Hand-over note: national postal operator, renewal of cage lifts in its parcel centres

They need an AC servo motor with a built-in holding brake and an absolute encoder, about 3,000 a year under an open framework tender. Motors from any bidder must swap on the same lifts, so the mounting sizes are fixed. They want a mid-priced product, neither the cheapest nor a showpiece.

- **Output:** 3 kW at 3000 rpm: 9.55 N m continuous, 28.7 N m for starts. Empty returns run at up to 5000 rpm.
- **Supply:** their own 400 V drives, giving 8.7 A continuous and 28 A peak.
- **Shaft loads:** 490 N sideways at the middle of the shaft end, 196 N lengthwise either way.
- **Mounting:** pilot 110 h7, 4 mm high; flange 130 mm square; four 9 mm holes on a 145 mm circle, with M8 screws put in from the motor's side.
- **Shaft end:** 22 h6, 50 mm long, tip 55 mm ahead of the mounting face; key 8 x 7 x 42; M5 thread in the end.
- **Room:** 300 mm behind the mounting face and 150 mm above the axis, without cable plugs; elsewhere inside the flange's square.
- **Mass:** 15 kg at most, so that one fitter can lift it.
- **Brake:** holds 12 N m without power, with no more than 1 degree of shaft movement. It only holds; the drive does the stopping. The 24 V DC supply can sag by a tenth and gives 1 A.
- **Position:** at least 20 bits a turn. After a power cut it must still know its position and turn count, even if the lift was moved by hand. No batteries to change.
- **Cables:** the lifts' cables end in a nine-pole power plug and a ten-pole signal plug, both circular.
- **Surroundings:** up to 40 °C, cardboard dust that clogs vents, docks that are hosed down. IP67 except at the shaft. Some gearboxes are oil-filled, so a standard shaft seal must be possible later.
- **Service:** fitters must reach the connections and the position sensor without disturbing the bearings.

## Design

**1. What the lifts ask of the motor**

3000 W at 3000 rpm is 3000 / (2π x 50) = 9.55 N m. Starts take three times that. Dust and hosing rule out vents and a fan, so all heat leaves through the housing and the flange. The flange square limits the diameter, which leaves length as the main freedom.

**2. Permanent magnets, to stay within 300 mm**

The rotor is 57.6 mm across and 80 mm long. Rated torque asks 9.55 / (2π x 0.0288² x 0.08) = 23 kPa of shear in the air gap, and the peak asks 69 kPa. A fanless induction rotor gives about 10 kPa continuously. It would need a stack some 100 mm longer, and the motor would pass 300 mm. Neodymium magnets do it in 80 mm.

- The stator has 12 slots, with one coil on each tooth, and the rotor has 8 poles. Short end turns save length.
- Cogging repeats every 15 degrees. The magnets lie in two rows set 7.5 degrees apart, so the rows oppose each other.
- An aramid band holds the magnets. At 5000 rpm an 18 g magnet pulls with about 130 N. Eight of them load a 40 x 0.3 mm band section to 8 x 130 / 2π / 12 = 14 MPa.
- The air gap outside the band is 0.5 mm.

**3. A winding between two limits**

Each coil has 148 turns of 0.6 mm wire, with four coils of a phase in parallel. The estimate is 1.25 N m/A cold and 1.13 hot, so rated torque takes 9.55 / 1.13 = 8.5 A of the drive's 8.7 A. At 5000 rpm the cold motor generates 1.25 / √3 x 524 = 378 V between phases. A tenth more turns would give 416 V, above the supply. A tenth fewer would miss the peak torque at 28 A.

Copper loss at 8.7 A is 3 x 8.7² x 1.9 / 4 = 108 W cold.

**4. A cross-shaped frame, so the mounting screws can be reached**

A square housing 126 mm wide would cover the four M8 screws. A plain round one that clears them leaves at most 6.5 mm of wall outside the stator, too little for M6 tie screws. The frame is therefore a cross. Its recesses come to 61.7 mm from the axis and its sides clear the 18 mm screw seats by 1.3 mm. The wings carry M6 screws, four to the front and four to the rear.

It is extruded 6063-T6. A die casting would need draft along the 138 mm length and conducts heat less well. The housing parts weigh about 3 kg in aluminium; in iron they would weigh about 8 kg and take the motor to 17 kg.

**5. Holding the stator when hot**

The stack is shrunk in with 0.1 mm. Aluminium outgrows steel by about 11 millionths per kelvin, so the fit is gone near 100 °C. Three grooves, 8 mm wide and 0.2 mm deep, hold heat-conducting epoxy. Peak torque asks 28,700 / (2π x 57² x 24) = 0.06 MPa of it. A set screw in a notch clocks the stack.

**6. Bearings: located at the rear, sprung at the front**

The bearing centres are 205.5 mm apart. The side load puts 490 x 253 / 205.5 = 603 N on the front bearing, a 6206 with a catalogue rating near 19.5 kN.

The rear 6204 is clamped and locates the shaft, because the encoder sits beside it. The front one slides, so heat growth does not reach the encoder's gap. Two wave washers press it back with 240 N. That exceeds the 196 N thrust, so the shaft has no end float.

The C45 shaft is weakest under the output key: 28.7 N m on an 18 mm circle is 25 MPa. The side load bends it there with 490 x 0.02 = 9.8 N m, or 17 MPa. Together they make √(17² + 3 x 25²) = 47 MPa; three times that, for the keyway's notch, is still below the 250 MPa or so that C45 endures.

**7. The brake in front of the rear bearing**

Behind the bearing, the brake would be easier to reach. It would also move the code disc from 13 mm to over 60 mm beyond that bearing, and run-out would grow with the overhang. So the brake lies between stator and bearing.

Six 120 N springs clamp a lined disc between the armature and a fixed plate. With two faces at a mean radius of 34 mm, the torque is 2 x 0.35 x 720 x 0.034 = 17 N m. At a friction of 0.25 it is still 12 N m when new.

Three 13.05 mm spacers set the 0.25 mm gap without adjustment. The disc slides on a 38 mm square hub with 0.15 mm of play, which gives 0.6 degrees of shaft movement. The armature has 0.4 mm of play round the spacers. Above 8.5 N m, which is what the plate's face holds alone, this adds up to 0.5 degrees.

**8. An encoder without bearings or battery**

A reflective 23-bit sensor reads a 50 mm glass disc across 1.8 mm; it works from 1.3 to 2.3 mm. A magnet on the hub fires a Wiegand sensor, whose pulses are to power a turn counter when the drive is off; that chip is not drawn. The board and its PPS base form one reader that lifts off over the disc.

**9. Keeping water out and leads in order**

- O-rings seal the flange spigot, the frame seam and both faces of the end plate.
- Flat gaskets seal the terminal box and both receptacles. Metal stops limit their squeeze to 20%.
- The flange has an empty seat for a 30 x 47 x 7 shaft seal.
- Phase and brake leads end in keyed plugs, which reach their sockets through one slot under the terminal box. Earth has its own screw on bare metal.

**Making, at 3,000 a year**

- Stator and rotor sheets: stamped M400-50A, 480,000 of each, which pays for the dies.
- Brake housing, end plate, encoder cap, terminal box: pressure die-cast A380, drafted, with 0.6 mm of stock on machined faces.
- Front flange: gravity die-cast A356, since its thick plate and bearing seat must machine sound.
- Shaft, hubs, brake body, spacers, balance rings: turned; the shaft's seats are ground.
- Armature and brake plate: laser cut and ground flat. Brake disc and bearing retainer: laser cut.
- Brake lining: bakelite, hot-pressed on the disc, then faced.
- Insulators, encoder base, lead guide: injection moulded.
- Gaskets: die-cut NBR. Brake springs: coiled. Circuit boards: etched FR4.
- Bought: bearings, magnets, wire, slot paper, receptacles, plugs, sensors, seals, keys and screws.

**Assembly and service**

1. Wind and impregnate the stator; shrink and bond it into the frame.
2. Build and balance the rotor with its front bearing; bring the flange up over that bearing.
3. Stand the shaft on an anvil, lower the frame over the guided rotor and screw on the flange.
4. Fit the brake, built with its disc centred, in its housing, and screw that to the frame.
5. Press on the end plate with its bearing. The force goes down the shaft, not through the balls.
6. Fit code wheel and reader; run against a master encoder and store the offsets.
7. Plug in the leads; close cap and box.

**Check against the brief**

- Continuous torque: 8.5 A needed of 8.7 A; to be tested.
- Peak torque: about 29 N m estimated at 28 A, a margin of 1%; to be tested.
- 5000 rpm: to be tested. The cold motor generates 378 V, which leaves little of the 400 V for torque.
- Shaft loads: met, 603 N on a front bearing rated 19.5 kN, 196 + 240 = 436 N of thrust on the rear one, which takes about 3 kN, and about 140 of 250 MPa in the shaft.
- Mounting and shaft end: met, pilot 109.98 x 4 mm, flange 130 mm, four 9 mm holes on 145 mm; shaft 22 x 50 mm, tip at 55 mm, key 8 x 7 x 42, M5 thread.
- Room: met, 266 mm behind the face and 131 mm above the axis; elsewhere at most 127 mm across, inside the flange's 130.
- Mass: met, about 12 kg estimated.
- Brake torque: to be tested; 17 N m calculated at a friction of 0.35.
- Shaft movement when held: missed at 12 N m, where it can reach 1.1 degrees; 0.6 degrees up to 8.5 N m. The play round the spacers, 44 mm from the axis, must be halved to 0.2 mm: 0.6 + 0.2 / 44 x 57.3 = 0.9 degrees. That leaves 0.1, about 0.03 mm at the hub's corners and closer than a laser cuts, so the disc's square and the armature's notches must be finished to size and the hub's key fitted tight. The movement is then to be tested, as is free sliding of the armature.
- Brake supply: 0.66 A, met. Release at 21.6 V to be tested; the estimate is 1200 N against 720 N.
- Position: resolution met, 23 bits, and no battery; counting turns without power is missed until the board gets a turn counter with lasting memory and a Hall sensor, since one Wiegand wire can't tell which way the shaft turns; it is then to be tested.
- Cables: nine and ten poles, both circular, as asked. That they mate with the lifts' plugs isn't shown; the operator must give the plugs' make, keying and contact order.
- IP67: to be tested. Later shaft seal: its seat fits, but at 5000 rpm, or π x 0.03 x 83.3 = 7.9 m/s, the lip asks for about 55 HRC. The unhardened shaft must be induction-hardened there; wear under the lip is then to be tested.
- 40 °C: to be tested. The winding is estimated at up to 145 °C, against 155 °C for class F, and has no sensor; the drive must model its heat.
- Access: met. Box and cap have four screws each and the reader three; the end plate, with its bearing, stays on four of its own.
- Price: not costed; parts and work must be, to show that it is mid-priced.

Trade-offs I accept: the brake stops opening once wear has made its gap about 0.43 mm, and reaching it means pulling the rear bearing; a new encoder board needs another run against a master encoder.

One hazard stays open. The motor can overpower a brake that stays shut, grind off its lining and later drop the cage. At each start the drive must crawl both ways, so that the cage's weight cancels out of the torque, and lock the lift if the brake still drags; its program has to be changed for that, and the operator hasn't agreed yet.

**Open points**

The model that follows has none of these changes yet, and all five points hold up its release:

- the turn counter
- the closer fit round the spacers and on the hub
- the hardened shaft, since motors in use can't be hardened later
- the brake check, to be agreed with the operator
- the plugs' details, to come from the operator

design.py (build123d, millimetres) builds the pieces and their assembly, and ends with product, the parts list, where each made piece names the folder of its shop programs. Its other words: bodies: what moves as one, the first standing still; joins: how the copies of a body hold; joints: a tree, each at 0 in the pose drawn; after: joints that move first; stops: copies that meet at the end of a range; springs: their two ends; cables: drawn only; order: each copy with the way it comes from, and how far; show: about six seconds of the product at work; stands: false if it is held, hung or bolted down; mounted: what a wall, door or bench holds; in_place: wound, tied or threaded where it sits; carries: the load of its use; yearly: how many are made in a year; spec: the ratings, loads, sizes and flows of such a product; drives: what moves each axis; tools: tool points with their payload. Part 1 of 3:

FILE: design.py
"""AC servo motor, 3 kW, 400 V, 3000 rpm, with holding brake and absolute encoder."""

import math

from build123d import *


# Round pieces have the motor's axis as their z and "up" as their y. A station (_AT) is a distance behind the flange's face.
AXIS_HEIGHT = 65
FIT, WIDE_FIT = 0.04, 0.08  # clearance of a spigot, off its diameter; the second for the large ones
LEAD_IN, EDGE_BREAK = 0.5, 0.4  # the second on the flange's cut edges that a hand meets
STOCK, FLANGE_STOCK = 0.6, 1.1  # on machined faces of the pressure die castings, and of the gravity-cast flange
GASKET_T, GASKET_GAP = 1, 0.8  # free, and squeezed where the screws have drawn metal on to metal
STOP_D, STOP_PLAY = 7.5, 0.5  # bare pads round the box's screws, which limit that squeeze and carry the earth across
PITCH = {3: 0.5, 4: 0.7, 5: 0.8, 6: 1}
CLEAR = {3: 3.4, 4: 4.5, 6: 6.6}
DOWEL_D, DOWEL_L, DOWEL_DEPTH, DOWEL_FREE_D = 3, 8, 4.5, 3.2  # m6, tight in one piece and free in the other

FLANGE_W, FLANGE_T, FLANGE_CORNER_D, FLANGE_EDGE_R, FLANGE_DRAFT = 130, 12, 170, 7, 1.5
MOUNT_PCD, MOUNT_HOLE = 145, 9
MOUNT_FACE_D, MOUNT_FACE_DEPTH = 18, 0.5  # flat seats for M8 screws with ISO 7089 washers
MOUNT_SEAT_AT = FLANGE_T - MOUNT_FACE_DEPTH
PILOT_D, PILOT_H = 110, 4
RECESS_R, RECESS_AT, NOSE_R, NOSE_AT = 49, 1, 31, -3  # ribbed recess and the hub in it
FACE_RIBS, FACE_RIB_W, FACE_RIB_H = 6, 8, 2
BACK_RIBS, BACK_RIB_W, BACK_RIB_H = 8, 5, 8
FLANGE_WEB_AT, FLANGE_RIM_R, FRONT_BOSS_R, FRONT_BOSS_END = 6, 52, 37, 26
SEAL_SEAT_D, SEAL_SEAT_L, SEAL_SHOULDER_D = 47, 7.5, 40  # takes the optional DIN 3760 oil seal, 30 x 47 x 7
FRONT_SPIGOT_D, FRONT_SPIGOT_H = 112, 6
SPIGOT_RING_ID, SPIGOT_RING_CORD, SPIGOT_GROOVE_D, SPIGOT_GROOVE_W, SPIGOT_GROOVE_AT = 109, 1.5, 109.7, 2.1, 14
TIE_X, TIE_Y, TIE_DEPTH = 34.5, 56.5, 17  # an M6 screw in one wing of each side
TIE_BORE_D, TIE_BORE_DEPTH = 11, 6.5

# Frame
BODY_W, WING_W, NOTCH_R, WING_R = 126, 82, 9, 3
SEAM_AT = 150
FRAME_L = SEAM_AT - FLANGE_T
SEAM_RING_CORD, SEAM_GROOVE_W, SEAM_GROOVE_DEPTH = 1.5, 2, 1.15
SEAM_RING_R, SEAM_RING_TOP, SEAM_RING_FROM, SEAM_RING_TO, SEAM_RING_BEND = 59.7, 60.8, -38, 27.5, 4  # round the bore and the brake housing's pockets
LEAD_SLOT_AT, LEAD_SLOT_W, LEAD_SLOT_L, LEAD_SLOT_R = 137, 12, 36, 3  # under the terminal box
RELIEF_D, RELIEF_W = 114.6, 1.5  # at the stator's shoulder
BOND_D, BOND_W, BOND_PITCH = 114.4, 8, 30  # three grooves for the resin that holds the stator when heat has eased its fit
EARTH_AT, EARTH_X = 100, 22.5  # the frame is left bare of paint under the box
FRONT_DOWEL, SEAM_DOWEL, REAR_DOWEL = (-TIE_X, -TIE_Y), (-38.2, -50.8), (7, -56)

# Stator
SLOTS, SHEET_T, SHEETS = 12, 0.5, 160
STACK_AT, STACK_L = 38, SHEETS * SHEET_T
STATOR_D, STATOR_BORE, STATOR_FIT = 114, 58.6, 0.1
LOCK_AT, LOCK_X, LOCK_SCREW, LOCK_SCREW_L, LOCK_PLAY = 100, -14.75, 5, 12, 0.2  # a set screw in a notch behind one tooth clocks the stack
TOOTH_W, TOOTH_ROOT, TOOTH_NECK, TIP_T, SLOT_MOUTH, SLOT_R = 10, 49, 32.7, 1.3, 3, 0.5
FIRST_TOOTH = 180 / SLOTS  # a slot lies at the top
PEG_R, PEG_ANGLES, PEG_D, PEG_HOLE, PEG_H = 52.5, (45, 135, 255, 285), 2, 2.4, 3  # behind teeth, where the yoke has iron to spare
LINER_T, LINER_PLAY, WEDGE_PROUD = 0.25, 0.1, 3
INSULATOR_T, INSULATOR_R, INSULATOR_DRAFT = 4, 54.5, 1  # IEC 60664-1 at 400 V: 4 mm from the coils' ends to the iron
INNER_WALL, INNER_WALL_H = [(30, 6.3), (32.5, 4.6)], 9  # radius and half width; it stands within the tooth's tip
OUTER_WALL_R, OUTER_WALL_T, OUTER_WALL_H = 51.2, 2.6, 14
COIL_IN, COIL_OUT, COIL_GAP = 32.8, 48.7, 0.9
COIL_LEADS, COIL_LEAD_D, COIL_LEAD_HOLE = [(35.5, -2.5), (41, 2.5)], 0.7, 1
RING_BOARD_R, RING_BOARD_BORE, RING_BOARD_T = 56, 62, 2
RING_BOARD_AT = STACK_AT + STACK_L + OUTER_WALL_H

# Keyed sockets for the phases and the brake, which look up through the frame's slot
LEAD_PIN_Y, LEAD_PIN_D, LEAD_PIN_HOLE, LEAD_PIN_L = 47.5, 1.5, 1.8, 3
LEAD_SOCKET_T, LEAD_SOCKET_BELOW, LEAD_SOCKET_ABOVE, LEAD_SOCKET_END, LEAD_SOCKET_WALL, LEAD_PLUG_TOP = 7, 3.5, 5.5, 3, 1, 66
PHASE_SOCKET_X, PHASE_PINS, BRAKE_SOCKET_X, BRAKE_PINS = 5, (-7.5, 0, 7.5), -13, (-1.5, 1.5)
PHASE_SOCKET_AT = RING_BOARD_AT + RING_BOARD_T
TERMINALS = [(PHASE_SOCKET_X + x, LEAD_PIN_Y) for x in PHASE_PINS]

# Rotor
POLES, ROW_SKEW = 8, 7.5
CORE_D, CORE_BORE, CORE_FIT, CORE_RIB_W, CORE_RIB_H = 49, 32, 0.04, 1, 0.8
COUNTERPOISE_D, COUNTERPOISE_SPOT = 3.2, (0, -20)  # a hole through the core opposite the keys, for the steel that their keyways lack
MAGNET_CROWN, MAGNET_EDGE, MAGNET_SPAN, BAND_T = 4, 1.3, 42, 0.3
BALANCE_D, BALANCE_T, BALANCE_HOLES, BALANCE_HOLE_D, BALANCE_PCD = 56, 4, 12, 6, 46  # the rotor is trimmed to ISO 21940 G2.5 with half an output key

# Bearings (bore, outside, width, inner ring's outside). The rear one, next to the encoder, is clamped and locates the shaft.
# Both have C3 clearance, as their inner rings are pressed on and run warmer than the outer ones.
# The front one slides in its seat; two nested wave washers push it back with 240 N, more than the rated thrust
FRONT_BEARING, FRONT_BEARING_AT = (30, 62, 16, 40), 9.5
REAR_BEARING, REAR_BEARING_AT = (20, 47, 14, 28.6), 216
REAR_BEARING_END = REAR_BEARING_AT + REAR_BEARING[2]
WAVE_OD, WAVE_ID, WAVE_T, WAVE_H = 61.6, 52.3, 0.7, 2.8
WAVE_AT = FRONT_BEARING_AT - WAVE_H - WAVE_T
RETAINER_D, RETAINER_BORE, RETAINER_T, RETAINER_NIP = 64, 41, 2, 0.2  # the outer ring stands proud of its seat by the nip, so the narrowest ring of ISO 492 is clamped too
RETAINER_SCREW_R, RETAINER_SCREW_ANGLE, RETAINER_SCREW_DEPTH, RETAINER_LOBE_R = 28, 90, 7, 3
# DIN 471 circlips: groove diameter, groove width, thickness, ring width, lug height, gap, plier holes
BEARING_CLIP = (19, 1.3, 1.2, 2.6, 4, 3.6, 2)
HUB_CLIP = (23.9, 1.3, 1.2, 3, 4.4, 3.6, 2)

# Shaft: 22 h6 end with a DIN 6885 key
OUTPUT_D, SHAFT_TIP, OUTPUT_END, TIP_THREAD_DEPTH = 22, -55, -5, 12
COLLAR_D, NECK_D, HUB_SEAT_D, ENCODER_SEAT_D = 36, 28, 25, 10
CORE_SEAT_END, HUB_AT, ENCODER_HUB_AT, SHAFT_END = 124, 148, 233.5, 240.5
END_THREAD_DEPTH = 10  # for the mandrel that guides the rotor into the stator
ENCODER_FIT, FLAT_DEPTH, FLAT_L = 0.01, 1, 6  # the flat clocks the code disc to the magnets
JOURNAL_FIT = 0.01  # k5
# keys: width, height, length, depth in the shaft, station of the middle, seat's diameter
OUTPUT_KEY = (8, 7, 42, 4, -31, OUTPUT_D)
CORE_KEY = (10, 8, 70, 5, STACK_AT + STACK_L / 2, CORE_BORE)
HUB_KEY = (8, 7, 20, 4, 159, HUB_SEAT_D)
KEY_FIT = 0.03  # the shaft's keyways are P9
KEYWAY_DEPTH, KEY_PLAY = 3.3, 0.05  # in hubs

# Brake housing
HOUSING_L, WINGS_L, LUG_T, CHANNEL_R, STUB_R, HOUSING_DRAFT = 68, 63.5, 10, 6, 60.5, 0.7
ROOM_CORNER, ROOM_DEPTH, ROOM_DRAFT, SEAT_RING_R = 42, 59, 1.4, 54
POCKET_W, POCKET_TOP, POCKET_DEPTH, POCKET_STEP_X, POCKET_STEP_Y = 70, 58.5, 61, 24.5, 47.5
HOUSING_SPIGOT_H, BRAKE_SEAT, PLATE_SPIGOT_D = 4, 61, 76
PLATE_SCREW_DEPTH, SCREW_BOSS_R, SCREW_BOSS_END = 8.5, 4, 55.5  # bosses in the pockets keep the end plate's screw holes blind

# Brake
BRAKE_D, BRAKE_BORE, BRAKE_L, WINDOW_IN, WINDOW_OUT, WINDOW_DEPTH = 98, 35, 34, 28, 39, 27
BRAKE_SIDE_D, BRAKE_PILOT_L = 97.6, 10
BRAKE_AT = SEAM_AT + BRAKE_SEAT - BRAKE_L
BRAKE_CIRCLE_R, SPACER_ANGLE, BRAKE_BOLT_ANGLE, SPRING_ANGLE, SPRINGS = 44, 15, 75, 45, 6
BRAKE_THREAD_DEPTH, LEAD_NOTCH_W, LEAD_NOTCH_DEPTH, BRAKE_LEAD_Z = 11, 4, 8, 5  # the notch is open to the pole face, so the coil drops in with its leads
SPRING_D, SPRING_WIRE, SPRING_COILS, SPRING_FREE, SPRING_POCKET_D, SPRING_POCKET_DEPTH = 6.6, 1.3, 10, 26.4, 7, 20
AIR_GAP, ARMATURE_T, ARMATURE_BORE, LINING_T, DISC_T, BRAKE_PLATE_T, BRAKE_PLATE_D, BRAKE_PLATE_BORE = 0.25, 5.8, 37, 2.5, 2, 3.8, 102, 54
DISC_D, ANCHORS, ANCHOR_D, ANCHOR_PCD, LINING_D, LINING_BORE, LINING_DRAFT = 76, 12, 4, 66, 80, 56, 2
SPACER_D, SPACER_BORE, SPACER_EDGE, GUIDE_PLAY, BOLT_NOTCH_W = 7, 4.2, 0.3, 0.4, 8.5
LINED_T = DISC_T + 2 * LINING_T  # faced on both sides after the lining is pressed on
SPACER_L = AIR_GAP + ARMATURE_T + LINED_T  # each of the three is held to 0.015 either way, which keeps the gap between 0.2 and 0.3
ARMATURE_AT = BRAKE_AT - AIR_GAP - ARMATURE_T
DISC_AT = ARMATURE_AT - LINING_T - DISC_T
BRAKE_PLATE_AT = BRAKE_AT - SPACER_L - BRAKE_PLATE_T
HUB_L, HUB_SQUARE, HUB_SQUARE_L, HUB_CORNER_D, HUB_PLAY, HUB_HOLE_R = 22, 38, 10, 48, 0.15, 3
HUB_BEVEL = 1.2  # on flats and corners; more than the spacers let the disc stray
LEAD_GUIDE_W, LEAD_GUIDE_H, LEAD_GUIDE_L, LEAD_GUIDE_WALL, LEAD_GUIDE_DRAFT = 9, 10, 18, 1.6, 1
GUIDE_FOOT_Y, GUIDE_FOOT_SPAN, GUIDE_FOOT_W, GUIDE_FOOT_T, GUIDE_NOTCH_W = 43, 17, 7, 2.5, 6
GUIDE_SCREW, GUIDE_PEG = [(BRAKE_SOCKET_X + side * GUIDE_FOOT_SPAN / 2, GUIDE_FOOT_Y) for side in (1, -1)]
BRAKE_SOCKET_AT = BRAKE_PLATE_AT - LEAD_GUIDE_L

# End plate
PLATE_AT, PLATE_D, PLATE_T, PLATE_DRAFT = SEAM_AT + HOUSING_L, 127, 9, 1.7
PRY_SLOTS, PRY_SLOT_Z, PRY_SLOT_L, PRY_SLOT_W, PRY_SLOT_X = (5.5, -3), 4.8, 6.5, 4.5, -62
PLATE_WEB_T, PLATE_RIM_R, PLATE_BOSS_FRONT, PLATE_BOSS_END, PLATE_HOLE_D, PLATE_RIBS, PLATE_RIB_W = 4, 45, -4.5, 15, 38, 6, 3.5
PLATE_SEAT_START, PLATE_SEAT_END = REAR_BEARING_AT + RETAINER_NIP - PLATE_AT, REAR_BEARING_END - PLATE_AT
PLATE_HUB_R, PLATE_RING_R = 27, 35  # cored out between the bearing's hub and the spigot
PLATE_SCREW_SINK_D, PLATE_SCREW_SINK = 7.5, 4.4  # the plate's own screws lie under the cap's rim
REGISTER_D, REGISTER_H, REGISTER_T, REGISTER_FIT = 89, 2.5, 3, 0.12
FACE_RING_ID, FACE_RING_CORD, FACE_GROOVE_W, FACE_GROOVE_DEPTH = 98, 2, 2.8, 1.6
CAP_SCREW_R, CAP_SCREW_DEPTH = 56.5, 10
RIM_POCKET_W, RIM_POCKET_DEPTH, RIM_POCKET_FROM, RIM_POCKET_TO = 6, 5.5, 13, 37  # cored between the screws, angles from each axis

# Encoder cap
CAP_AT, CAP_L, CAP_R, CAP_RIM_T, CAP_EDGE_R, CAP_ROOT_R, CAP_DRAFT = PLATE_AT + PLATE_T, 39, 48, 3, 5, 3.5, 1
CAP_DISH_D, CAP_DISH_DEPTH = 9, 0.6  # round each screw's head
CAP_WALL, CAP_ROOM_DRAFT, CAP_LEDGE_Y = 3, 1.7, 42.5
CAP_RIB_W, CAP_RIB_Y, SIGNAL_SCREW_DEPTH = 6, 38.5, 5  # ribs that keep the receptacle's screw holes blind
SIGNAL_RECESS_D, SIGNAL_GASKET_D = 24, 21.5
SIGNAL_AT, PAD_Y, PAD_W, SIGNAL_HOLE = 246, 46, 28.6, 15
SIGNAL_FLANGE_W, SIGNAL_FLANGE_T, SIGNAL_PITCH, SIGNAL_SHELL_D, SIGNAL_H = 28, 2, 21, 17, 10
SIGNAL_PINS = [(x, y) for x, ys in ((-2.5, (-2.5, 0, 2.5)), (0, (-3.75, -1.25, 1.25, 3.75)), (2.5, (-2.5, 0, 2.5))) for y in ys]
SIGNAL_FLANGE_R, SIGNAL_PIN_D, SIGNAL_TAIL = 3, 1, 5

# Encoder: base, board and sensors make one reader, which closes the disc in and lifts off over it
BASE_SEAT, BASE_BORE, BASE_FIT, BASE_WALL, BASE_H, BASE_DRAFT = 12, 56, 0.2, 2, 17, 0.7
BASE_AT = PLATE_AT + BASE_SEAT
BASE_SCREW_R, BASE_SCREW_ANGLE, BASE_LOBE_R, PILLAR_D = 31.5, 30, 4, 7.4
BASE_PEG_R, BASE_RIB_D, BOARD_PEG_HOLE = 30.5, 3.6, 2.1
ENCODER_HUB_D, ENCODER_HUB_L, ENCODER_COLLAR_D, ENCODER_COLLAR_T, CODE_DISC_SEAT = 16, 11, 26, 2, 9.5
ENCODER_SEAT_DEPTH, HUB_SCREW, HUB_SCREW_Z = SHAFT_END - ENCODER_HUB_AT + 0.5, 3, 4
CODE_DISC_D, CODE_DISC_T, TRACK_R, TURN_MAGNET_D, TURN_MAGNET_T, MAGNET_POCKET_D = 50, 1, 21, 8, 2.5, 8.1
ENCODER_BOARD_AT, ENCODER_BOARD_R, ENCODER_BOARD_T = BASE_AT + BASE_H, 35, 1.6
SENSOR_W, SENSOR_T = 5, 1.2  # 1.8 from the disc; it reads from 1.3 to 2.3, and 0.5 off the track
WIEGAND_L, WIEGAND_W, WIEGAND_H = 17, 7, 5.5
COUNTER_R = TURN_MAGNET_D / 2
SOCKET_Y, SOCKET_WAYS, SOCKET_PITCH, SOCKET_HOLE = 18, 5, 2, 0.8

# Terminal box and power receptacle
BOX_AT, BOX_L, BOX_W, BOX_FOOT_T, BOX_FOOT_R, BOX_H, BOX_TOP_W, BOX_EDGE_R = 108, 80, 64, 5, 5.5, 38, 58, 2
BOX_SCREW_X, BOX_SCREW_Y, BOX_SCALLOP_R, BOX_SCREW_DEPTH, BOX_FOOT_DRAFT = 35.5, 26.5, 4.8, 7.5, 2.5
BOX_WALL, BOX_ROOF, POWER_HOLE = 3, 6, 42
BOX_BOSS_R, BOX_BOSS_DEPTH, POWER_SCREW_DEPTH = 3.5, 11, 7.5  # bosses that keep the receptacle's screw holes blind
POWER_RECESS_D, POWER_GASKET_D = 52, 49
POWER_FLANGE_W, POWER_FLANGE_T, POWER_PITCH, POWER_THREAD_D, POWER_THREAD_H, POWER_SHELL_D, POWER_BORE, POWER_H = 54, 2.5, 44, 48.5, 19, 46.5, 43, 29.5
POWER_PINS = [(x, y) for x in (11, 0, -11) for y in (-10, 0, 10)]  # A to I: brake, brake, free; U, V, W; earth, free, free
POWER_FLANGE_R, POWER_PIN_D, POWER_TAIL = 4, 3, 13
PHASE_LEAD_D, BRAKE_LEAD_D = 2.8, 1.5


def polar(radius, angle):
    return radius * math.cos(math.radians(angle)), radius * math.sin(math.radians(angle))


def circle_of(radius, count, start=0):
    return [polar(radius, start + 360 * k / count) for k in range(count)]


def pinwheel(x, y):
    return [(x, y), (-y, x), (-x, -y), (y, -x)]


def corners(x, y):
    return [(x, y), (-x, y), (-x, -y), (x, -y)]


def lean(height, angle):
    return height * math.tan(math.radians(angle))


def half_section(points):
    """A profile to revolve about z. A point is (r, z), or (r, z, radius of that corner)."""
    with BuildSketch(Plane.XZ) as profile:
        Polygon(*[p[:2] for p in points], align=None)
        for r, z, radius in (p for p in points if len(p) == 3):
            fillet(profile.vertices().sort_by_distance((r, z, 0))[0], radius)
    return profile.sketch


def ring_section(inside, outside, start, end):
    return half_section([(inside / 2, start), (outside / 2, start), (outside / 2, end), (inside / 2, end)])


def bore_section(d, start, end):
    """A hole with a lead-in at its start."""
    way = math.copysign(1, end - start)
    return half_section([(0, start), (d / 2 + LEAD_IN, start), (d / 2, start + way * LEAD_IN), (d / 2, end), (0, end)])


def rounded_outline(points, plane=Plane.XY):
    """A face through points (x, y), or (x, y, radius of that corner)."""
    with BuildSketch(plane) as outline:
        Polygon(*[p[:2] for p in points], align=None)
        for x, y, radius in (p for p in points if len(p) == 3):
            fillet(outline.vertices().sort_by_distance((x, y, 0))[0], radius)
    return outline.sketch


def pad(length, width, radius, z, centre=(0, 0)):
    with BuildSketch(Plane.XY.offset(z)) as outline:
        with Locations(centre):
            RectangleRounded(length, width, radius)
    return outline.sketch


def drill_depth(size, depth):
    return depth + 2 * PITCH[size]


def tapped(size, depth):
    """A blind tapped hole from z = 0 down, with the tap drill's end."""
    core, end = (size - PITCH[size]) / 2, drill_depth(size, depth)
    with BuildPart() as hole:
        revolve(half_section([(0, 0), (size / 2, 0), (size / 2, -depth), (core, -depth), (core, -end), (0, -end - lean(core, 20))]), Axis.Z)
    return hole.part


def dowel_hole():
    """A reamed hole from z = 0 down."""
    r, core, end = DOWEL_D / 2, DOWEL_D / 2 - 0.1, DOWEL_DEPTH + 0.6
    with BuildPart() as hole:
        revolve(half_section([(0, 0), (r, 0), (r, -DOWEL_DEPTH), (core, -DOWEL_DEPTH), (core, -end), (0, -end - lean(core, 20))]), Axis.Z)
    return hole.part


def clocking_hole():
    """The drilled hole that takes a dowel's free end, from z = 0 down."""
    r = DOWEL_FREE_D / 2
    with BuildPart() as hole:
        revolve(half_section([(0, 0), (r, 0), (r, -DOWEL_DEPTH), (0, -DOWEL_DEPTH - lean(r, 20))]), Axis.Z)
    return hole.part


def on_rear(z, spots):
    return [Location((x, y, z)) for x, y in spots]


def on_front(z, spots):
    return [Location((x, y, z), (180, 0, 0)) for x, y in spots]


def on_top(height, spots):
    """Places (x, z) on a face that looks up."""
    return [Location((x, height, z), (-90, 0, 0)) for x, z in spots]


FRONT_TIES, REAR_TIES = pinwheel(-TIE_X, TIE_Y), pinwheel(TIE_X, TIE_Y)
MOUNT_HOLES, CAP_SCREWS, PLATE_SCREWS = circle_of(MOUNT_PCD / 2, 4, 45), circle_of(CAP_SCREW_R, 4, 45), circle_of(CAP_SCREW_R, 4)
SPACERS, BRAKE_BOLTS = circle_of(BRAKE_CIRCLE_R, 3, SPACER_ANGLE), circle_of(BRAKE_CIRCLE_R, 3, BRAKE_BOLT_ANGLE)
SPRING_SPOTS = circle_of(BRAKE_CIRCLE_R, SPRINGS, SPRING_ANGLE)
BASE_SCREWS, BASE_PEGS = circle_of(BASE_SCREW_R, 3, BASE_SCREW_ANGLE), circle_of(BASE_PEG_R, 2)
RETAINER_SCREWS = circle_of(RETAINER_SCREW_R, 3, RETAINER_SCREW_ANGLE)
PEGS = [polar(PEG_R, angle) for angle in PEG_ANGLES]
BOX_SCREWS = corners(BOX_SCREW_X, BOX_SCREW_Y)
POWER_SCREWS, SIGNAL_SCREWS = corners(POWER_PITCH / 2, POWER_PITCH / 2), corners(SIGNAL_PITCH / 2, SIGNAL_PITCH / 2)


def body_outline(inset=0.0):
    """The cross-shaped section of frame and brake housing."""
    far, near = BODY_W / 2 - inset, WING_W / 2 - inset
    quarter = [((far, near), WING_R - inset), ((near, near), NOTCH_R + inset), ((near, far), WING_R - inset)]
    return [(*pinwheel(*spot)[k], radius) for k in range(4) for spot, radius in quarter]


# Housing


def flange_outline(z):
    """The plate's outline at its widest, where the die parts."""
    with BuildSketch(Plane.XY.offset(z)) as plate:
        Rectangle(FLANGE_W, FLANGE_W)
        Circle(FLANGE_CORNER_D / 2, mode=Mode.INTERSECT)
        fillet(plate.vertices(), FLANGE_EDGE_R)
    return plate.sketch


def flange_casting():
    stock = FLANGE_STOCK
    front, rear, spigot = -stock, FLANGE_T + stock, FLANGE_T + FRONT_SPIGOT_H
    with BuildPart() as casting:
        extrude(flange_outline(front), rear - front, taper=FLANGE_DRAFT)
        revolve(ring_section(0, 2 * FLANGE_RIM_R + 2, front, rear), Axis.Z, mode=Mode.SUBTRACT)
        seat, seal, pilot, register = FRONT_BEARING[1] / 2 - stock, SEAL_SEAT_D / 2 - stock, PILOT_D / 2 + stock, FRONT_SPIGOT_D / 2 + stock
        lip, lip_at = SEAL_SHOULDER_D / 2 - stock, NOSE_AT + SEAL_SEAT_L - stock
        revolve(half_section([
            (seal, NOSE_AT), (NOSE_R - 0.4, NOSE_AT, 1), (NOSE_R, RECESS_AT, 1.5), (RECESS_R - 0.5, RECESS_AT, 1.5), (RECESS_R, -PILOT_H - stock),
            (pilot, -PILOT_H - stock), (pilot + 0.3, front), (register + 0.3, front), (register + 0.3, rear),
            (register, spigot + stock), (FLANGE_RIM_R, spigot + stock), (FLANGE_RIM_R - 0.7, FLANGE_WEB_AT, 2),
            (FRONT_BOSS_R + 0.8, FLANGE_WEB_AT, 2), (FRONT_BOSS_R, FRONT_BOSS_END, 1), (seat, FRONT_BOSS_END), (seat - 0.85, WAVE_AT + stock, 1.5),
            (lip - 0.25, WAVE_AT + stock), (lip, lip_at), (seal - 0.4, lip_at, 1)]), Axis.Z)
        with BuildSketch(Plane.XY.offset(RECESS_AT + 1)):
            with PolarLocations((NOSE_R + RECESS_R) / 2, FACE_RIBS, 90):
                Rectangle(RECESS_R - NOSE_R + 4, FACE_RIB_W)
        extrude(amount=-FACE_RIB_H - 1, taper=8)
        with BuildSketch(Plane.XY.offset(FLANGE_WEB_AT - 1)):
            with PolarLocations((FRONT_BOSS_R + FLANGE_RIM_R) / 2, BACK_RIBS):
                Rectangle(FLANGE_RIM_R - FRONT_BOSS_R + 3, BACK_RIB_W)
        extrude(amount=BACK_RIB_H + 1, taper=3.5)
    return casting.part


def make_front_flange():
    pilot, spigot, end, out = (PILOT_D - FIT / 2) / 2, (FRONT_SPIGOT_D - WIDE_FIT) / 2, FLANGE_T + FRONT_SPIGOT_H, FLANGE_CORNER_D
    with BuildPart() as flange:
        add(flange_casting())
        revolve(half_section([(RECESS_R - 2, -PILOT_H), (pilot - LEAD_IN, -PILOT_H), (pilot, LEAD_IN - PILOT_H), (pilot, 0), (out, 0), (out, -2 * PILOT_H), (RECESS_R - 2, -2 * PILOT_H)]), Axis.Z, mode=Mode.SUBTRACT)
        revolve(half_section([(FLANGE_RIM_R - 2, end), (spigot - LEAD_IN, end), (spigot, end - LEAD_IN), (spigot, FLANGE_T), (out, FLANGE_T), (out, end + 2), (FLANGE_RIM_R - 2, end + 2)]), Axis.Z, mode=Mode.SUBTRACT)
        plate_faces = flange.faces().filter_by(Plane.XY).sort_by(SortBy.AREA)[-2:]
        chamfer([edge for face in plate_faces for edge in face.outer_wire().edges()], EDGE_BREAK)
        revolve(half_section([(RECESS_R + EDGE_BREAK, -PILOT_H), (RECESS_R + EDGE_BREAK - 1, 1 - PILOT_H), (RECESS_R - 2, -PILOT_H)]), Axis.Z, mode=Mode.SUBTRACT)
        revolve(ring_section(SPIGOT_GROOVE_D, FLANGE_W, SPIGOT_GROOVE_AT, SPIGOT_GROOVE_AT + SPIGOT_GROOVE_W), Axis.Z, mode=Mode.SUBTRACT)
        revolve(bore_section(SEAL_SEAT_D, NOSE_AT, NOSE_AT + SEAL_SEAT_L), Axis.Z, mode=Mode.SUBTRACT)
        revolve(ring_section(0, SEAL_SHOULDER_D, NOSE_AT, FRONT_BOSS_END), Axis.Z, mode=Mode.SUBTRACT)
        revolve(bore_section(FRONT_BEARING[1], FRONT_BOSS_END, WAVE_AT), Axis.Z, mode=Mode.SUBTRACT)
        with Locations(*on_rear(FLANGE_T, MOUNT_HOLES)):
            CounterBoreHole(MOUNT_HOLE / 2, MOUNT_FACE_D / 2, MOUNT_FACE_DEPTH, FLANGE_T)
        with Locations(*on_front(0, FRONT_TIES)):
            CounterBoreHole(CLEAR[6] / 2, TIE_BORE_D / 2, TIE_BORE_DEPTH, FLANGE_T)
        for d, mouths in ((MOUNT_HOLE, on_front(0, MOUNT_HOLES) + on_rear(MOUNT_SEAT_AT, MOUNT_HOLES)), (TIE_BORE_D, on_front(0, FRONT_TIES))):
            with Locations(*mouths):
                CounterSinkHole(d / 2, d / 2 + EDGE_BREAK, 1, 90)
        with Locations(*on_rear(FLANGE_T, [FRONT_DOWEL])):
            add(clocking_hole(), mode=Mode.SUBTRACT)
    return flange.part


FRAME_SHOULDER = STACK_AT - FLANGE_T
FRAME_TOP_HOLES = [*[(y, BOX_AT + x - FLANGE_T) for x, y in BOX_SCREWS], (EARTH_X, EARTH_AT - FLANGE_T)]
BOND_GROOVES = [FRAME_SHOULDER + (STACK_L - BOND_W) / 2 + k * BOND_PITCH for k in (-1, 0, 1)]


def seam_outline(z, grown=0.0):
    """What the seam's O-ring encloses."""
    with BuildSketch(Plane.XY.offset(z)) as outline:
        Circle(SEAM_RING_R)
        with PolarLocations(0, 4):
            with Locations((SEAM_RING_FROM, 0)):
                Rectangle(SEAM_RING_TO - SEAM_RING_FROM, SEAM_RING_TOP, align=Align.MIN)
        fillet(outline.vertices(), SEAM_RING_BEND)
        if grown:
            offset(amount=grown)
    return outline.sketch


def make_frame():
    with BuildPart() as frame:
        extrude(rounded_outline(body_outline()), FRAME_L)
        extrude(seam_outline(FRAME_L, SEAM_GROOVE_W / 2) - seam_outline(FRAME_L, -SEAM_GROOVE_W / 2), SEAM_GROOVE_DEPTH, dir=(0, 0, -1), mode=Mode.SUBTRACT)
        revolve(bore_section(FRONT_SPIGOT_D, 0, FRAME_L), Axis.Z, mode=Mode.SUBTRACT)
        revolve(bore_section(STATOR_D, FRAME_L, FRAME_SHOULDER), Axis.Z, mode=Mode.SUBTRACT)
        revolve(ring_section(0, RELIEF_D, FRAME_SHOULDER, FRAME_SHOULDER + RELIEF_W), Axis.Z, mode=Mode.SUBTRACT)
        for start in BOND_GROOVES:
            revolve(ring_section(0, BOND_D, start, start + BOND_W), Axis.Z, mode=Mode.SUBTRACT)
        with Locations(*on_front(0, FRONT_TIES), *on_rear(FRAME_L, REAR_TIES)):
            add(tapped(6, TIE_DEPTH), mode=Mode.SUBTRACT)
        with Locations(*on_front(0, [FRONT_DOWEL]), *on_rear(FRAME_L, [SEAM_DOWEL])):
            add(dowel_hole(), mode=Mode.SUBTRACT)
        with Locations(*on_top(BODY_W / 2, FRAME_TOP_HOLES)):
            add(tapped(4, BOX_SCREW_DEPTH), mode=Mode.SUBTRACT)
        with Locations(*on_top(BODY_W / 2, [(LOCK_X, LOCK_AT - FLANGE_T)])):
            Hole(LOCK_SCREW / 2, LOCK_SCREW_L)
        with BuildSketch(*on_top(BODY_W / 2, [(0, LEAD_SLOT_AT - FLANGE_T)])):
            RectangleRounded(LEAD_SLOT_L, LEAD_SLOT_W, LEAD_SLOT_R)
        extrude(amount=-LEAD_SLOT_W, mode=Mode.SUBTRACT)
    return frame.part


def housing_room(z, inset=0.0):
    """Clears the brake, with a pocket in each wing; the leads run in the upper one."""
    side, corner, step_x, step_y, top = POCKET_W / 2 - inset, ROOM_CORNER - 0.4 * inset, POCKET_STEP_X - inset, POCKET_STEP_Y - inset, POCKET_TOP - inset
    quarter = [((side, corner), 2 + inset), ((side, step_y), 3 - inset), ((step_x, step_y), 2 + inset), ((step_x, top), 3 - inset), ((-side, top), 3 - inset), ((-side, corner), 2 + inset)]
    return rounded_outline([(*pinwheel(*spot)[k], radius) for k in range(4) for spot, radius in quarter], Plane.XY.offset(z))


def housing_casting():
    front, nose, rear = -STOCK, -HOUSING_SPIGOT_H, HOUSING_L + STOCK
    with BuildPart() as casting:
        extrude(rounded_outline(body_outline(), Plane.XY.offset(front)), WINGS_L - front, taper=HOUSING_DRAFT)
        fillet(casting.faces().sort_by(Axis.Z)[-1].edges(), 1.8)
        revolve(half_section([(0, nose), (STATOR_D / 2 + 0.4, nose), (STATOR_D / 2 + 0.65, front), (STUB_R + 0.2, front), (STUB_R + 0.2, WINGS_L), (STUB_R, rear), (0, rear)]), Axis.Z)
        with BuildSketch(Plane.XY.offset(rear)) as channels:
            wide = CHANNEL_R + lean(rear - LUG_T, HOUSING_DRAFT)
            with PolarLocations(0, 4):
                with Locations((TIE_X + CHANNEL_R, TIE_Y + CHANNEL_R)):
                    RectangleRounded(2 * (wide + CHANNEL_R), 2 * (wide + CHANNEL_R), wide)
        extrude(amount=LUG_T - rear, taper=HOUSING_DRAFT, mode=Mode.SUBTRACT)
        with BuildPart(mode=Mode.SUBTRACT) as room:
            loft([housing_room(nose), housing_room(POCKET_DEPTH, lean(POCKET_DEPTH - nose, ROOM_DRAFT))], ruled=True)
            fillet(room.faces().sort_by(Axis.Z)[-1].edges(), 1)
        revolve(half_section([(0, ROOM_DEPTH), (SEAT_RING_R, ROOM_DEPTH, 0.8), (SEAT_RING_R + 0.4, POCKET_DEPTH + 1), (0, POCKET_DEPTH + 1)]), Axis.Z)
        with Locations(*on_front(POCKET_DEPTH + 1, PLATE_SCREWS)):
            Cone(SCREW_BOSS_R + 0.45, SCREW_BOSS_R, POCKET_DEPTH + 1 - SCREW_BOSS_END, align=(Align.CENTER, Align.CENTER, Align.MIN))
        seat, bore, floor = BRAKE_D / 2 - 0.5, PLATE_SPIGOT_D / 2 - 0.3, BRAKE_SEAT - STOCK
        revolve(half_section([(0, ROOM_DEPTH), (seat, ROOM_DEPTH), (seat - 0.3, floor), (bore, floor), (bore - 0.5, rear), (0, rear)]), Axis.Z, mode=Mode.SUBTRACT)
        with Locations(*on_front(rear, CAP_SCREWS + PLATE_SCREWS)):
            Cone(1.55, 1.25, 8, align=(Align.CENTER, Align.CENTER, Align.MIN), mode=Mode.SUBTRACT)
        with Locations(*on_rear(front, REAR_TIES)):
            Cone(CLEAR[6] / 2 - 0.25, CLEAR[6] / 2 - 0.85, LUG_T - front, align=(Align.CENTER, Align.CENTER, Align.MIN), mode=Mode.SUBTRACT)
    return casting.part


def make_brake_housing():
    spigot, nose = (STATOR_D - WIDE_FIT) / 2, -HOUSING_SPIGOT_H
    with BuildPart() as housing:
        add(housing_casting())
        revolve(half_section([(spigot - LEAD_IN, nose), (spigot, nose + LEAD_IN), (spigot, 0), (BODY_W, 0), (BODY_W, nose)]), Axis.Z, mode=Mode.SUBTRACT)
        revolve(ring_section(0, 2 * BODY_W, HOUSING_L, HOUSING_L + 2), Axis.Z, mode=Mode.SUBTRACT)
        revolve(bore_section(BRAKE_D, ROOM_DEPTH, BRAKE_SEAT), Axis.Z, mode=Mode.SUBTRACT)
        revolve(bore_section(PLATE_SPIGOT_D, HOUSING_L, BRAKE_SEAT), Axis.Z, mode=Mode.SUBTRACT)
        with Locations(*on_rear(LUG_T, REAR_TIES)):
            Hole(CLEAR[6] / 2, LUG_T)
        with Locations(*on_rear(HOUSING_L, BRAKE_BOLTS)):
            Hole(2, HOUSING_L - BRAKE_SEAT)
        with Locations(*on_rear(HOUSING_L, CAP_SCREWS)):
            add(tapped(4, CAP_SCREW_DEPTH), mode=Mode.SUBTRACT)
        with Locations(*on_rear(HOUSING_L, PLATE_SCREWS)):
            add(tapped(4, PLATE_SCREW_DEPTH), mode=Mode.SUBTRACT)
        with Locations(*on_front(0, [SEAM_DOWEL])):
            add(clocking_hole(), mode=Mode.SUBTRACT)
        with Locations(*on_rear(HOUSING_L, [REAR_DOWEL])):
            add(dowel_hole(), mode=Mode.SUBTRACT)
    return housing.part


def plate_casting():
    front, rear, web, end = -STOCK, PLATE_T + STOCK, PLATE_T - PLATE_WEB_T, PLATE_BOSS_END + STOCK
    boss, seat, hole, register = PLATE_SPIGOT_D / 2, REAR_BEARING[1] / 2 - 0.3, PLATE_HOLE_D / 2 - 0.4, REGISTER_D / 2
    groove, half = (FACE_RING_ID + FACE_RING_CORD) / 2, FACE_GROOVE_W / 2
    hub_face, pilot = PLATE_SEAT_START - STOCK, BASE_BORE / 2 + 0.3
    with BuildPart() as casting:
        revolve(half_section([
            (seat, hub_face), (PLATE_HUB_R - 0.3, hub_face), (PLATE_HUB_R + 0.2, web, 1), (PLATE_RING_R - 0.6, web, 1),
            (PLATE_RING_R, PLATE_BOSS_FRONT), (boss + 0.3, PLATE_BOSS_FRONT), (boss + 0.85, web, 1.5), (PLATE_RIM_R - 0.5, web, 1.5), (PLATE_RIM_R, front),
            (groove - half - 0.3, front), (groove - half, FACE_GROOVE_DEPTH, 0.4), (groove + half, FACE_GROOVE_DEPTH, 0.4), (groove + half + 0.3, front),
            (PLATE_D / 2, front), (PLATE_D / 2 - lean(rear - front, PLATE_DRAFT), rear),
            (groove + half + 0.3, rear), (groove + half, PLATE_T - FACE_GROOVE_DEPTH, 0.4), (groove - half, PLATE_T - FACE_GROOVE_DEPTH, 0.4), (groove - half - 0.3, rear),
            (register + 0.65, rear), (register + 0.4, PLATE_T + REGISTER_H), (register - REGISTER_T, PLATE_T + REGISTER_H), (register - REGISTER_T - 0.4, PLATE_T, 1),
            (pilot + 0.5, PLATE_T, 1), (pilot, end), (hole - 0.35, end), (hole, PLATE_SEAT_END - STOCK), (seat - 0.75, PLATE_SEAT_END - STOCK, 1)]), Axis.Z)
        with BuildSketch(Plane.XY.offset(web + 1)):
            with PolarLocations((PLATE_HUB_R + PLATE_RIM_R) / 2, PLATE_RIBS):
                Rectangle(PLATE_RIM_R - PLATE_HUB_R + 3, PLATE_RIB_W)
        extrude(amount=2 - web - 1, taper=6)
        with Locations(*on_front(web + 1, RETAINER_SCREWS)):
            Cone(RETAINER_LOBE_R + 0.55, RETAINER_LOBE_R, web + 1 - hub_face, align=(Align.CENTER, Align.CENTER, Align.MIN))
        with BuildPart(mode=Mode.SUBTRACT) as pockets:
            with BuildSketch(Plane.XY.offset(front)):
                with PolarLocations(0, 4):
                    for way in (1, -1):
                        SlotArc(CenterArc((0, 0), CAP_SCREW_R, way * RIM_POCKET_FROM, way * (RIM_POCKET_TO - RIM_POCKET_FROM), mode=Mode.PRIVATE), RIM_POCKET_W)
            extrude(amount=RIM_POCKET_DEPTH - front, taper=4.5)
            fillet(pockets.edges().group_by(Axis.Z)[-1], 1.5)
        with Locations(*on_rear(PLATE_T - 1, [*BASE_SCREWS, BASE_PEGS[1]])):
            Cone(BASE_LOBE_R + 0.35, BASE_LOBE_R, BASE_SEAT + STOCK - PLATE_T + 1, align=(Align.CENTER, Align.CENTER, Align.MIN))
        with Locations(*on_rear(front, CAP_SCREWS + PLATE_SCREWS)):
            Cone(CLEAR[4] / 2 - 0.2, CLEAR[4] / 2 - 0.8, rear - front, align=(Align.CENTER, Align.CENTER, Align.MIN), mode=Mode.SUBTRACT)
    return casting.part


def make_end_plate():
    boss, register, top = (PLATE_SPIGOT_D - WIDE_FIT) / 2, (REGISTER_D - REGISTER_FIT) / 2, PLATE_T + REGISTER_H
    pilot, end = (BASE_BORE - BASE_FIT) / 2, PLATE_BOSS_END
    with BuildPart() as plate:
        add(plate_casting())
        revolve(half_section([(boss - LEAD_IN, PLATE_BOSS_FRONT), (boss, PLATE_BOSS_FRONT + LEAD_IN), (boss, 0.4), (boss + 2, 0.4), (boss + 2, 0), (PLATE_D, 0), (PLATE_D, PLATE_BOSS_FRONT)]), Axis.Z, mode=Mode.SUBTRACT)
        revolve(half_section([(register - LEAD_IN, top), (register, top - LEAD_IN), (register, PLATE_T), (PLATE_D, PLATE_T), (PLATE_D, top)]), Axis.Z, mode=Mode.SUBTRACT)
        revolve(half_section([(0, end), (pilot - LEAD_IN, end), (pilot, end - LEAD_IN), (pilot, BASE_SEAT), (register, BASE_SEAT), (register, end + 2), (0, end + 2)]), Axis.Z, mode=Mode.SUBTRACT)
        revolve(ring_section(0, RETAINER_D, PLATE_BOSS_FRONT, PLATE_SEAT_START), Axis.Z, mode=Mode.SUBTRACT)
        revolve(bore_section(REAR_BEARING[1], PLATE_SEAT_START, PLATE_SEAT_END), Axis.Z, mode=Mode.SUBTRACT)
        revolve(bore_section(PLATE_HOLE_D, end, PLATE_T), Axis.Z, mode=Mode.SUBTRACT)
        with Locations(*on_rear(PLATE_T, CAP_SCREWS)):
            Hole(CLEAR[4] / 2, PLATE_T)
        with Locations(*on_rear(PLATE_T, PLATE_SCREWS)):
            CounterBoreHole(CLEAR[4] / 2, PLATE_SCREW_SINK_D / 2, PLATE_SCREW_SINK, PLATE_T)
        with Locations(*on_front(PLATE_SEAT_START, RETAINER_SCREWS)):
            add(tapped(3, RETAINER_SCREW_DEPTH), mode=Mode.SUBTRACT)
        with Locations(*on_rear(BASE_SEAT, BASE_SCREWS)):
            Hole(3 / 2, BASE_SEAT)
        with Locations(*on_front(0, [REAR_DOWEL]), *on_rear(BASE_SEAT, BASE_PEGS[1:])):
            add(clocking_hole(), mode=Mode.SUBTRACT)
        with BuildSketch(Plane.YZ.offset(PRY_SLOT_X)):
            with Locations(*[(y, PRY_SLOT_Z) for y in PRY_SLOTS]):
                RectangleRounded(PRY_SLOT_L, PRY_SLOT_W, 1.5)
        extrude(amount=-3, mode=Mode.SUBTRACT)
    return plate.part


def make_bearing_retainer():
    with BuildPart() as retainer:
        with BuildSketch():
            Circle(RETAINER_D / 2)
            Circle(RETAINER_BORE / 2, mode=Mode.SUBTRACT)
            with Locations(*RETAINER_SCREWS):
                Circle(CLEAR[3] / 2, mode=Mode.SUBTRACT)
        extrude(amount=RETAINER_T)
    return retainer.part


PAD_Z = SIGNAL_AT - CAP_AT
CAP_SIGNAL_HOLES = [(y, PAD_Z + x) for x, y in SIGNAL_SCREWS]


def cap_casting():
    front, rim, floor = -STOCK, PLATE_D / 2 - lean(PLATE_T + STOCK, PLATE_DRAFT), CAP_L - CAP_WALL
    mouth = REGISTER_D / 2 - 0.4
    with BuildPart() as casting:
        revolve(half_section([(0, front), (rim, front), (rim - 0.2, CAP_RIM_T, 1), (CAP_R, CAP_RIM_T, CAP_ROOT_R), (CAP_R - lean(CAP_L - CAP_RIM_T, CAP_DRAFT), CAP_L, CAP_EDGE_R), (0, CAP_L)]), Axis.Z)
        with BuildSketch(Plane.XY.offset(CAP_RIM_T)):
            with Locations((0, PAD_Y - 4)):
                RectangleRounded(PAD_W + 1, 10, 1)
        extrude(amount=PAD_Z + PAD_W / 2 - CAP_RIM_T, taper=CAP_DRAFT)
        with Locations(*on_rear(CAP_RIM_T - CAP_DISH_DEPTH, CAP_SCREWS)):
            Cone(CAP_DISH_D / 2, CAP_DISH_D / 2 + 0.3, CAP_DISH_DEPTH, align=(Align.CENTER, Align.CENTER, Align.MIN), mode=Mode.SUBTRACT)
        with BuildPart(mode=Mode.SUBTRACT):
            revolve(half_section([(0, front), (mouth, front), (mouth - lean(floor - front, CAP_ROOM_DRAFT), floor, 2), (0, floor)]), Axis.Z)
            with BuildSketch(Plane.YZ):
                Polygon((CAP_LEDGE_Y + 0.5, REGISTER_H + 1), (CAP_LEDGE_Y - 0.5, CAP_L), (CAP_R, CAP_L), (CAP_R, REGISTER_H + 1), align=None)
            extrude(amount=CAP_R, both=True, mode=Mode.SUBTRACT)
            for side in (1, -1):
                centre = (side * SIGNAL_PITCH / 2, CAP_RIB_Y + CAP_RIB_W)
                loft([pad(CAP_RIB_W + grown, 2 * CAP_RIB_W + grown, 2, z, centre) for grown, z in ((0, REGISTER_H + 1), (2, CAP_L))], ruled=True, mode=Mode.SUBTRACT)
    return casting.part


def make_encoder_cap():
    with BuildPart() as cap:
        add(cap_casting())
        revolve(ring_section(0, 2 * PLATE_D, -2, 0), Axis.Z, mode=Mode.SUBTRACT)
        revolve(bore_section(REGISTER_D, 0, REGISTER_H + 0.5), Axis.Z, mode=Mode.SUBTRACT)
        with Locations((0, PAD_Y, PAD_Z - PAD_W / 2)):
            Box(2 * CAP_R, CAP_WALL + 2, CAP_L, align=(Align.CENTER, Align.MIN, Align.MIN), mode=Mode.SUBTRACT)
        with Locations(*on_top(PAD_Y, [(0, PAD_Z)])):
            CounterBoreHole(SIGNAL_HOLE / 2, SIGNAL_RECESS_D / 2, GASKET_GAP, 10)
        with Locations(*on_top(PAD_Y, CAP_SIGNAL_HOLES)):
            add(tapped(3, SIGNAL_SCREW_DEPTH), mode=Mode.SUBTRACT)
        with Locations(*on_rear(CAP_RIM_T, CAP_SCREWS)):
            Hole(CLEAR[4] / 2, CAP_RIM_T)
    return cap.part


def box_rooms(z):
    """Length and width of the two rooms that make up the box's inside, at height z."""
    up = z / (BOX_H - BOX_ROOF)
    narrow = 2 * (BOX_SCREW_Y - BOX_SCALLOP_R - BOX_WALL)
    return [(BOX_TOP_W - 2 * BOX_WALL + 2 - 2 * up, BOX_W - 2 * BOX_WALL - 2 - 3.5 * up), (BOX_L - 2 * BOX_WALL - 2 - 15 * up, narrow - 2 * up)]


def box_casting():
    foot, top, roof = -GASKET_GAP - STOCK, BOX_H + STOCK, BOX_H - BOX_ROOF
    inset = lean(BOX_FOOT_T - foot, BOX_FOOT_DRAFT)  # the walls run on from the foot without a step
    with BuildPart() as casting:
        loft([pad(BOX_L - 2 * inset, BOX_W - 2 * inset, BOX_EDGE_R, BOX_FOOT_T), pad(BOX_TOP_W, BOX_TOP_W, BOX_EDGE_R, top)], ruled=True)
        with BuildSketch(Plane.XY.offset(top)):
            wide = BOX_SCALLOP_R + lean(top - BOX_FOOT_T, 1.7)
            with Locations(*corners(BOX_SCREW_X + BOX_SCALLOP_R, BOX_SCREW_Y + BOX_SCALLOP_R)):
                RectangleRounded(2 * (wide + BOX_SCALLOP_R), 2 * (wide + BOX_SCALLOP_R), wide)
        extrude(amount=BOX_FOOT_T - top, taper=1.7, mode=Mode.SUBTRACT)
        extrude(pad(BOX_L, BOX_W, BOX_FOOT_R, foot), BOX_FOOT_T - foot, taper=BOX_FOOT_DRAFT)
        for low, high in zip(box_rooms(foot), box_rooms(roof)):
            with BuildPart(mode=Mode.SUBTRACT) as room:
                loft([pad(*low, 3, foot), pad(*high, 2, roof)], ruled=True)
                fillet(room.faces().sort_by(Axis.Z)[-1].edges(), 1.5)
        with BuildSketch(Plane.XY.offset(roof + 1)):
            with Locations(*corners(POWER_PITCH / 2 + 1, POWER_PITCH / 2 + 1)):
                RectangleRounded(2 * BOX_BOSS_R + 2.6, 2 * BOX_BOSS_R + 2.6, BOX_BOSS_R - 1)
        extrude(amount=BOX_ROOF - BOX_BOSS_DEPTH - 1, taper=3)
        with Locations(*on_front(top, POWER_SCREWS)):
            Cone(1.55, 1.25, 8, align=(Align.CENTER, Align.CENTER, Align.MIN), mode=Mode.SUBTRACT)
        revolve(half_section([(0, roof), (POWER_HOLE / 2 - 0.3, roof), (POWER_HOLE / 2 - 0.75, top), (0, top)]), Axis.Z, mode=Mode.SUBTRACT)
    return casting.part

def make_terminal_box():
    with BuildPart() as box:
        add(box_casting())
        split(bisect_by=Plane.XY, keep=Keep.TOP)
        split(bisect_by=Plane.XY.offset(BOX_H), keep=Keep.BOTTOM)
        with Locations(*BOX_SCREWS):
            Cylinder(STOP_D / 2, GASKET_GAP, align=(Align.CENTER, Align.CENTER, Align.MAX))
        revolve(ring_section(0, POWER_RECESS_D, BOX_H - GASKET_GAP, BOX_H), Axis.Z, mode=Mode.SUBTRACT)
        revolve(bore_section(POWER_HOLE, BOX_H - GASKET_GAP, BOX_H - BOX_ROOF), Axis.Z, mode=Mode.SUBTRACT)
        with Locations(*on_rear(BOX_H, POWER_SCREWS)):
            add(tapped(4, POWER_SCREW_DEPTH), mode=Mode.SUBTRACT)
        with Locations(*on_rear(BOX_FOOT_T, BOX_SCREWS)):
            Hole(CLEAR[4] / 2, BOX_FOOT_T + GASKET_GAP)
    return box.part


# Gaskets

BOX_GASKET_L = BOX_L + 1.4
# length, width, corner and middle of the windows round earth tag and stator screw, and round the plugs
GASKET_WINDOWS = [(36, 55, 3, EARTH_AT - BOX_AT), (LEAD_SLOT_W, LEAD_SLOT_L, LEAD_SLOT_R, LEAD_SLOT_AT - BOX_AT)]


def make_box_gasket():
    with BuildPart() as gasket:
        extrude(pad(BOX_GASKET_L, BOX_W, BOX_FOOT_R, 0), GASKET_T)
        for *size, middle in GASKET_WINDOWS:
            extrude(pad(*size, 0, (middle, 0)), GASKET_T, mode=Mode.SUBTRACT)
        with Locations(*BOX_SCREWS):
            Hole((STOP_D + STOP_PLAY) / 2)
    return gasket.part


def make_power_gasket():
    return make_ring(POWER_HOLE, POWER_GASKET_D, GASKET_T)


def make_signal_gasket():
    return make_ring(SIGNAL_HOLE, SIGNAL_GASKET_D, GASKET_T)


# Stator


def slot_walls(inset=0.0):
    """A slot on +x, from one tooth's neck round to the next one's."""
    c, s = polar(1, 180 / SLOTS)
    side = TOOTH_W / 2 + inset
    flank = [(u * c + side * s, side * c - u * s) for u in (TOOTH_NECK, TOOTH_ROOT - inset)]
    lower = [flank[0], (*flank[1], SLOT_R - inset)]
    return lower + [((TOOTH_ROOT - inset) / c, 0)] + [(p[0], -p[1], *p[2:]) for p in reversed(lower)]


def slot_outline():
    mouth = [(STATOR_BORE / 2 - 2, SLOT_MOUTH / 2), (STATOR_BORE / 2 + TIP_T, SLOT_MOUTH / 2, SLOT_R)]
    return [(p[0], -p[1], *p[2:]) for p in mouth] + slot_walls() + mouth[::-1]


def lock_notch():
    half, floor, top = (LOCK_SCREW + LOCK_PLAY) / 2, BODY_W / 2 - LOCK_SCREW_L, STATOR_D / 2 - 0.5
    return [(LOCK_X - half, floor, SLOT_R), (LOCK_X + half, floor, SLOT_R), (LOCK_X + half, top), (LOCK_X - half, top)]


def make_stator_lamination():
    with BuildPart() as sheet:
        with BuildSketch():
            Circle((STATOR_D + STATOR_FIT) / 2)
            Circle(STATOR_BORE / 2, mode=Mode.SUBTRACT)
            with PolarLocations(0, SLOTS):
                add(rounded_outline(slot_outline()), mode=Mode.SUBTRACT)
            add(rounded_outline(lock_notch()), mode=Mode.SUBTRACT)
            with Locations(*PEGS):
                Circle(PEG_HOLE / 2, mode=Mode.SUBTRACT)
        extrude(amount=SHEET_T)
    return sheet.part


def slot_lining(inset):
    """The slot's walls and the backs of both tips, from one side of its mouth to the other."""
    c, s = polar(inset, 180 / SLOTS)
    x, y = STATOR_BORE / 2 + TIP_T + s, c - SLOT_MOUTH / 2
    return [(x, y), *slot_walls(inset), (x, -y)]


def make_slot_liner():
    """Covers all the iron in the slot, and laps over both insulators."""
    with BuildPart() as liner:
        extrude(rounded_outline(slot_lining(0) + slot_lining(LINER_T)[::-1], Plane.XY.offset(-INSULATOR_T)), STACK_L + 2 * INSULATOR_T, dir=(0, 0, 1))
    return liner.part


def make_slot_wedge():
    """A folded strip: its wings lap over the liner and shut the slot's mouth, and its doubled middle parts the two phases."""
    lip, neck, inside = Vector(slot_lining(LINER_T)[0]), Vector(slot_walls(LINER_T)[0]), Vector(slot_walls(2 * LINER_T)[0])
    back, end = lip.X + LINER_T, TOOTH_ROOT / math.cos(math.pi / SLOTS) - 2 * LINER_T
    fold = inside + (lip - neck) * (inside.X - back) / (neck.X - lip.X)
    half = [*[(p.X, p.Y) for p in (lip, neck, inside, fold)], (back, -LINER_T), (end, -LINER_T)]
    with BuildPart() as wedge:
        extrude(rounded_outline(half + [(x, -y) for x, y in half[::-1]], Plane.XY.offset(STACK_L / 2)), STACK_L / 2 + INSULATOR_T + WEDGE_PROUD, both=True)
    return wedge.part


def make_insulator():
    outside, root = OUTER_WALL_R + OUTER_WALL_T, INNER_WALL[0][0] + 1
    with BuildPart() as insulator:
        with BuildSketch():
            Circle(INSULATOR_R)
        extrude(amount=INSULATOR_T, taper=INSULATOR_DRAFT)
        with BuildSketch(Plane.XY.offset(INSULATOR_T)):
            RegularPolygon(TOOTH_ROOT + LINER_PLAY + lean(INSULATOR_T, INSULATOR_DRAFT), SLOTS, major_radius=False)
        extrude(amount=-INSULATOR_T, taper=INSULATOR_DRAFT, mode=Mode.SUBTRACT)
        with BuildSketch():
            with PolarLocations((root + OUTER_WALL_R) / 2, SLOTS, FIRST_TOOTH):
                Rectangle(OUTER_WALL_R - root, TOOTH_W - 2 * LINER_PLAY)
        extrude(amount=INSULATOR_T, taper=INSULATOR_DRAFT)
        with BuildSketch():
            with PolarLocations(0, SLOTS, FIRST_TOOTH):
                add(rounded_outline([(u, -v, 0.4) for u, v in INNER_WALL] + [(u, v, 0.4) for u, v in INNER_WALL[::-1]]))
        extrude(amount=INNER_WALL_H, taper=INSULATOR_DRAFT)
        slope = lean(OUTER_WALL_H - INSULATOR_T, INSULATOR_DRAFT)
        revolve(half_section([(OUTER_WALL_R, INSULATOR_T), (outside, INSULATOR_T), (outside - slope, OUTER_WALL_H), (OUTER_WALL_R + slope, OUTER_WALL_H)]), Axis.Z)
        with Locations(*on_front(0, PEGS), *on_rear(OUTER_WALL_H, PEGS)):
            Cone(PEG_D / 2, PEG_D / 2 - 0.06, PEG_H, align=(Align.CENTER, Align.CENTER, Align.MIN))
    return insulator.part


def make_coil():
    """On a tooth along +x; z = 0 is the stack's front."""
    core_w, core_l = TOOTH_W + 2 * LINER_T, STACK_L + 2 * INSULATOR_T
    with BuildPart() as coil:
        for u in (COIL_IN, COIL_OUT):
            build = lean(u, 180 / SLOTS) - COIL_GAP - core_w / 2
            with BuildSketch(Plane.YZ.offset(u)):
                with Locations((0, STACK_L / 2)):
                    RectangleRounded(core_w + 2 * build, core_l + 2 * build, build)
        loft(ruled=True)
        with Locations((COIL_OUT, 0, STACK_L / 2)):
            Box(COIL_OUT, core_w, core_l, mode=Mode.SUBTRACT)
        with BuildSketch(Plane.XY.offset(STACK_L + INSULATOR_T + 1)):
            with Locations(*COIL_LEADS):
                Circle(COIL_LEAD_D / 2)
        extrude(amount=OUTER_WALL_H - INSULATOR_T + RING_BOARD_T)
    return coil.part


def coil_pads(tooth):
    c, s = polar(1, FIRST_TOOTH + 360 * tooth / SLOTS)
    return [(u * c - v * s, u * s + v * c) for u, v in COIL_LEADS]
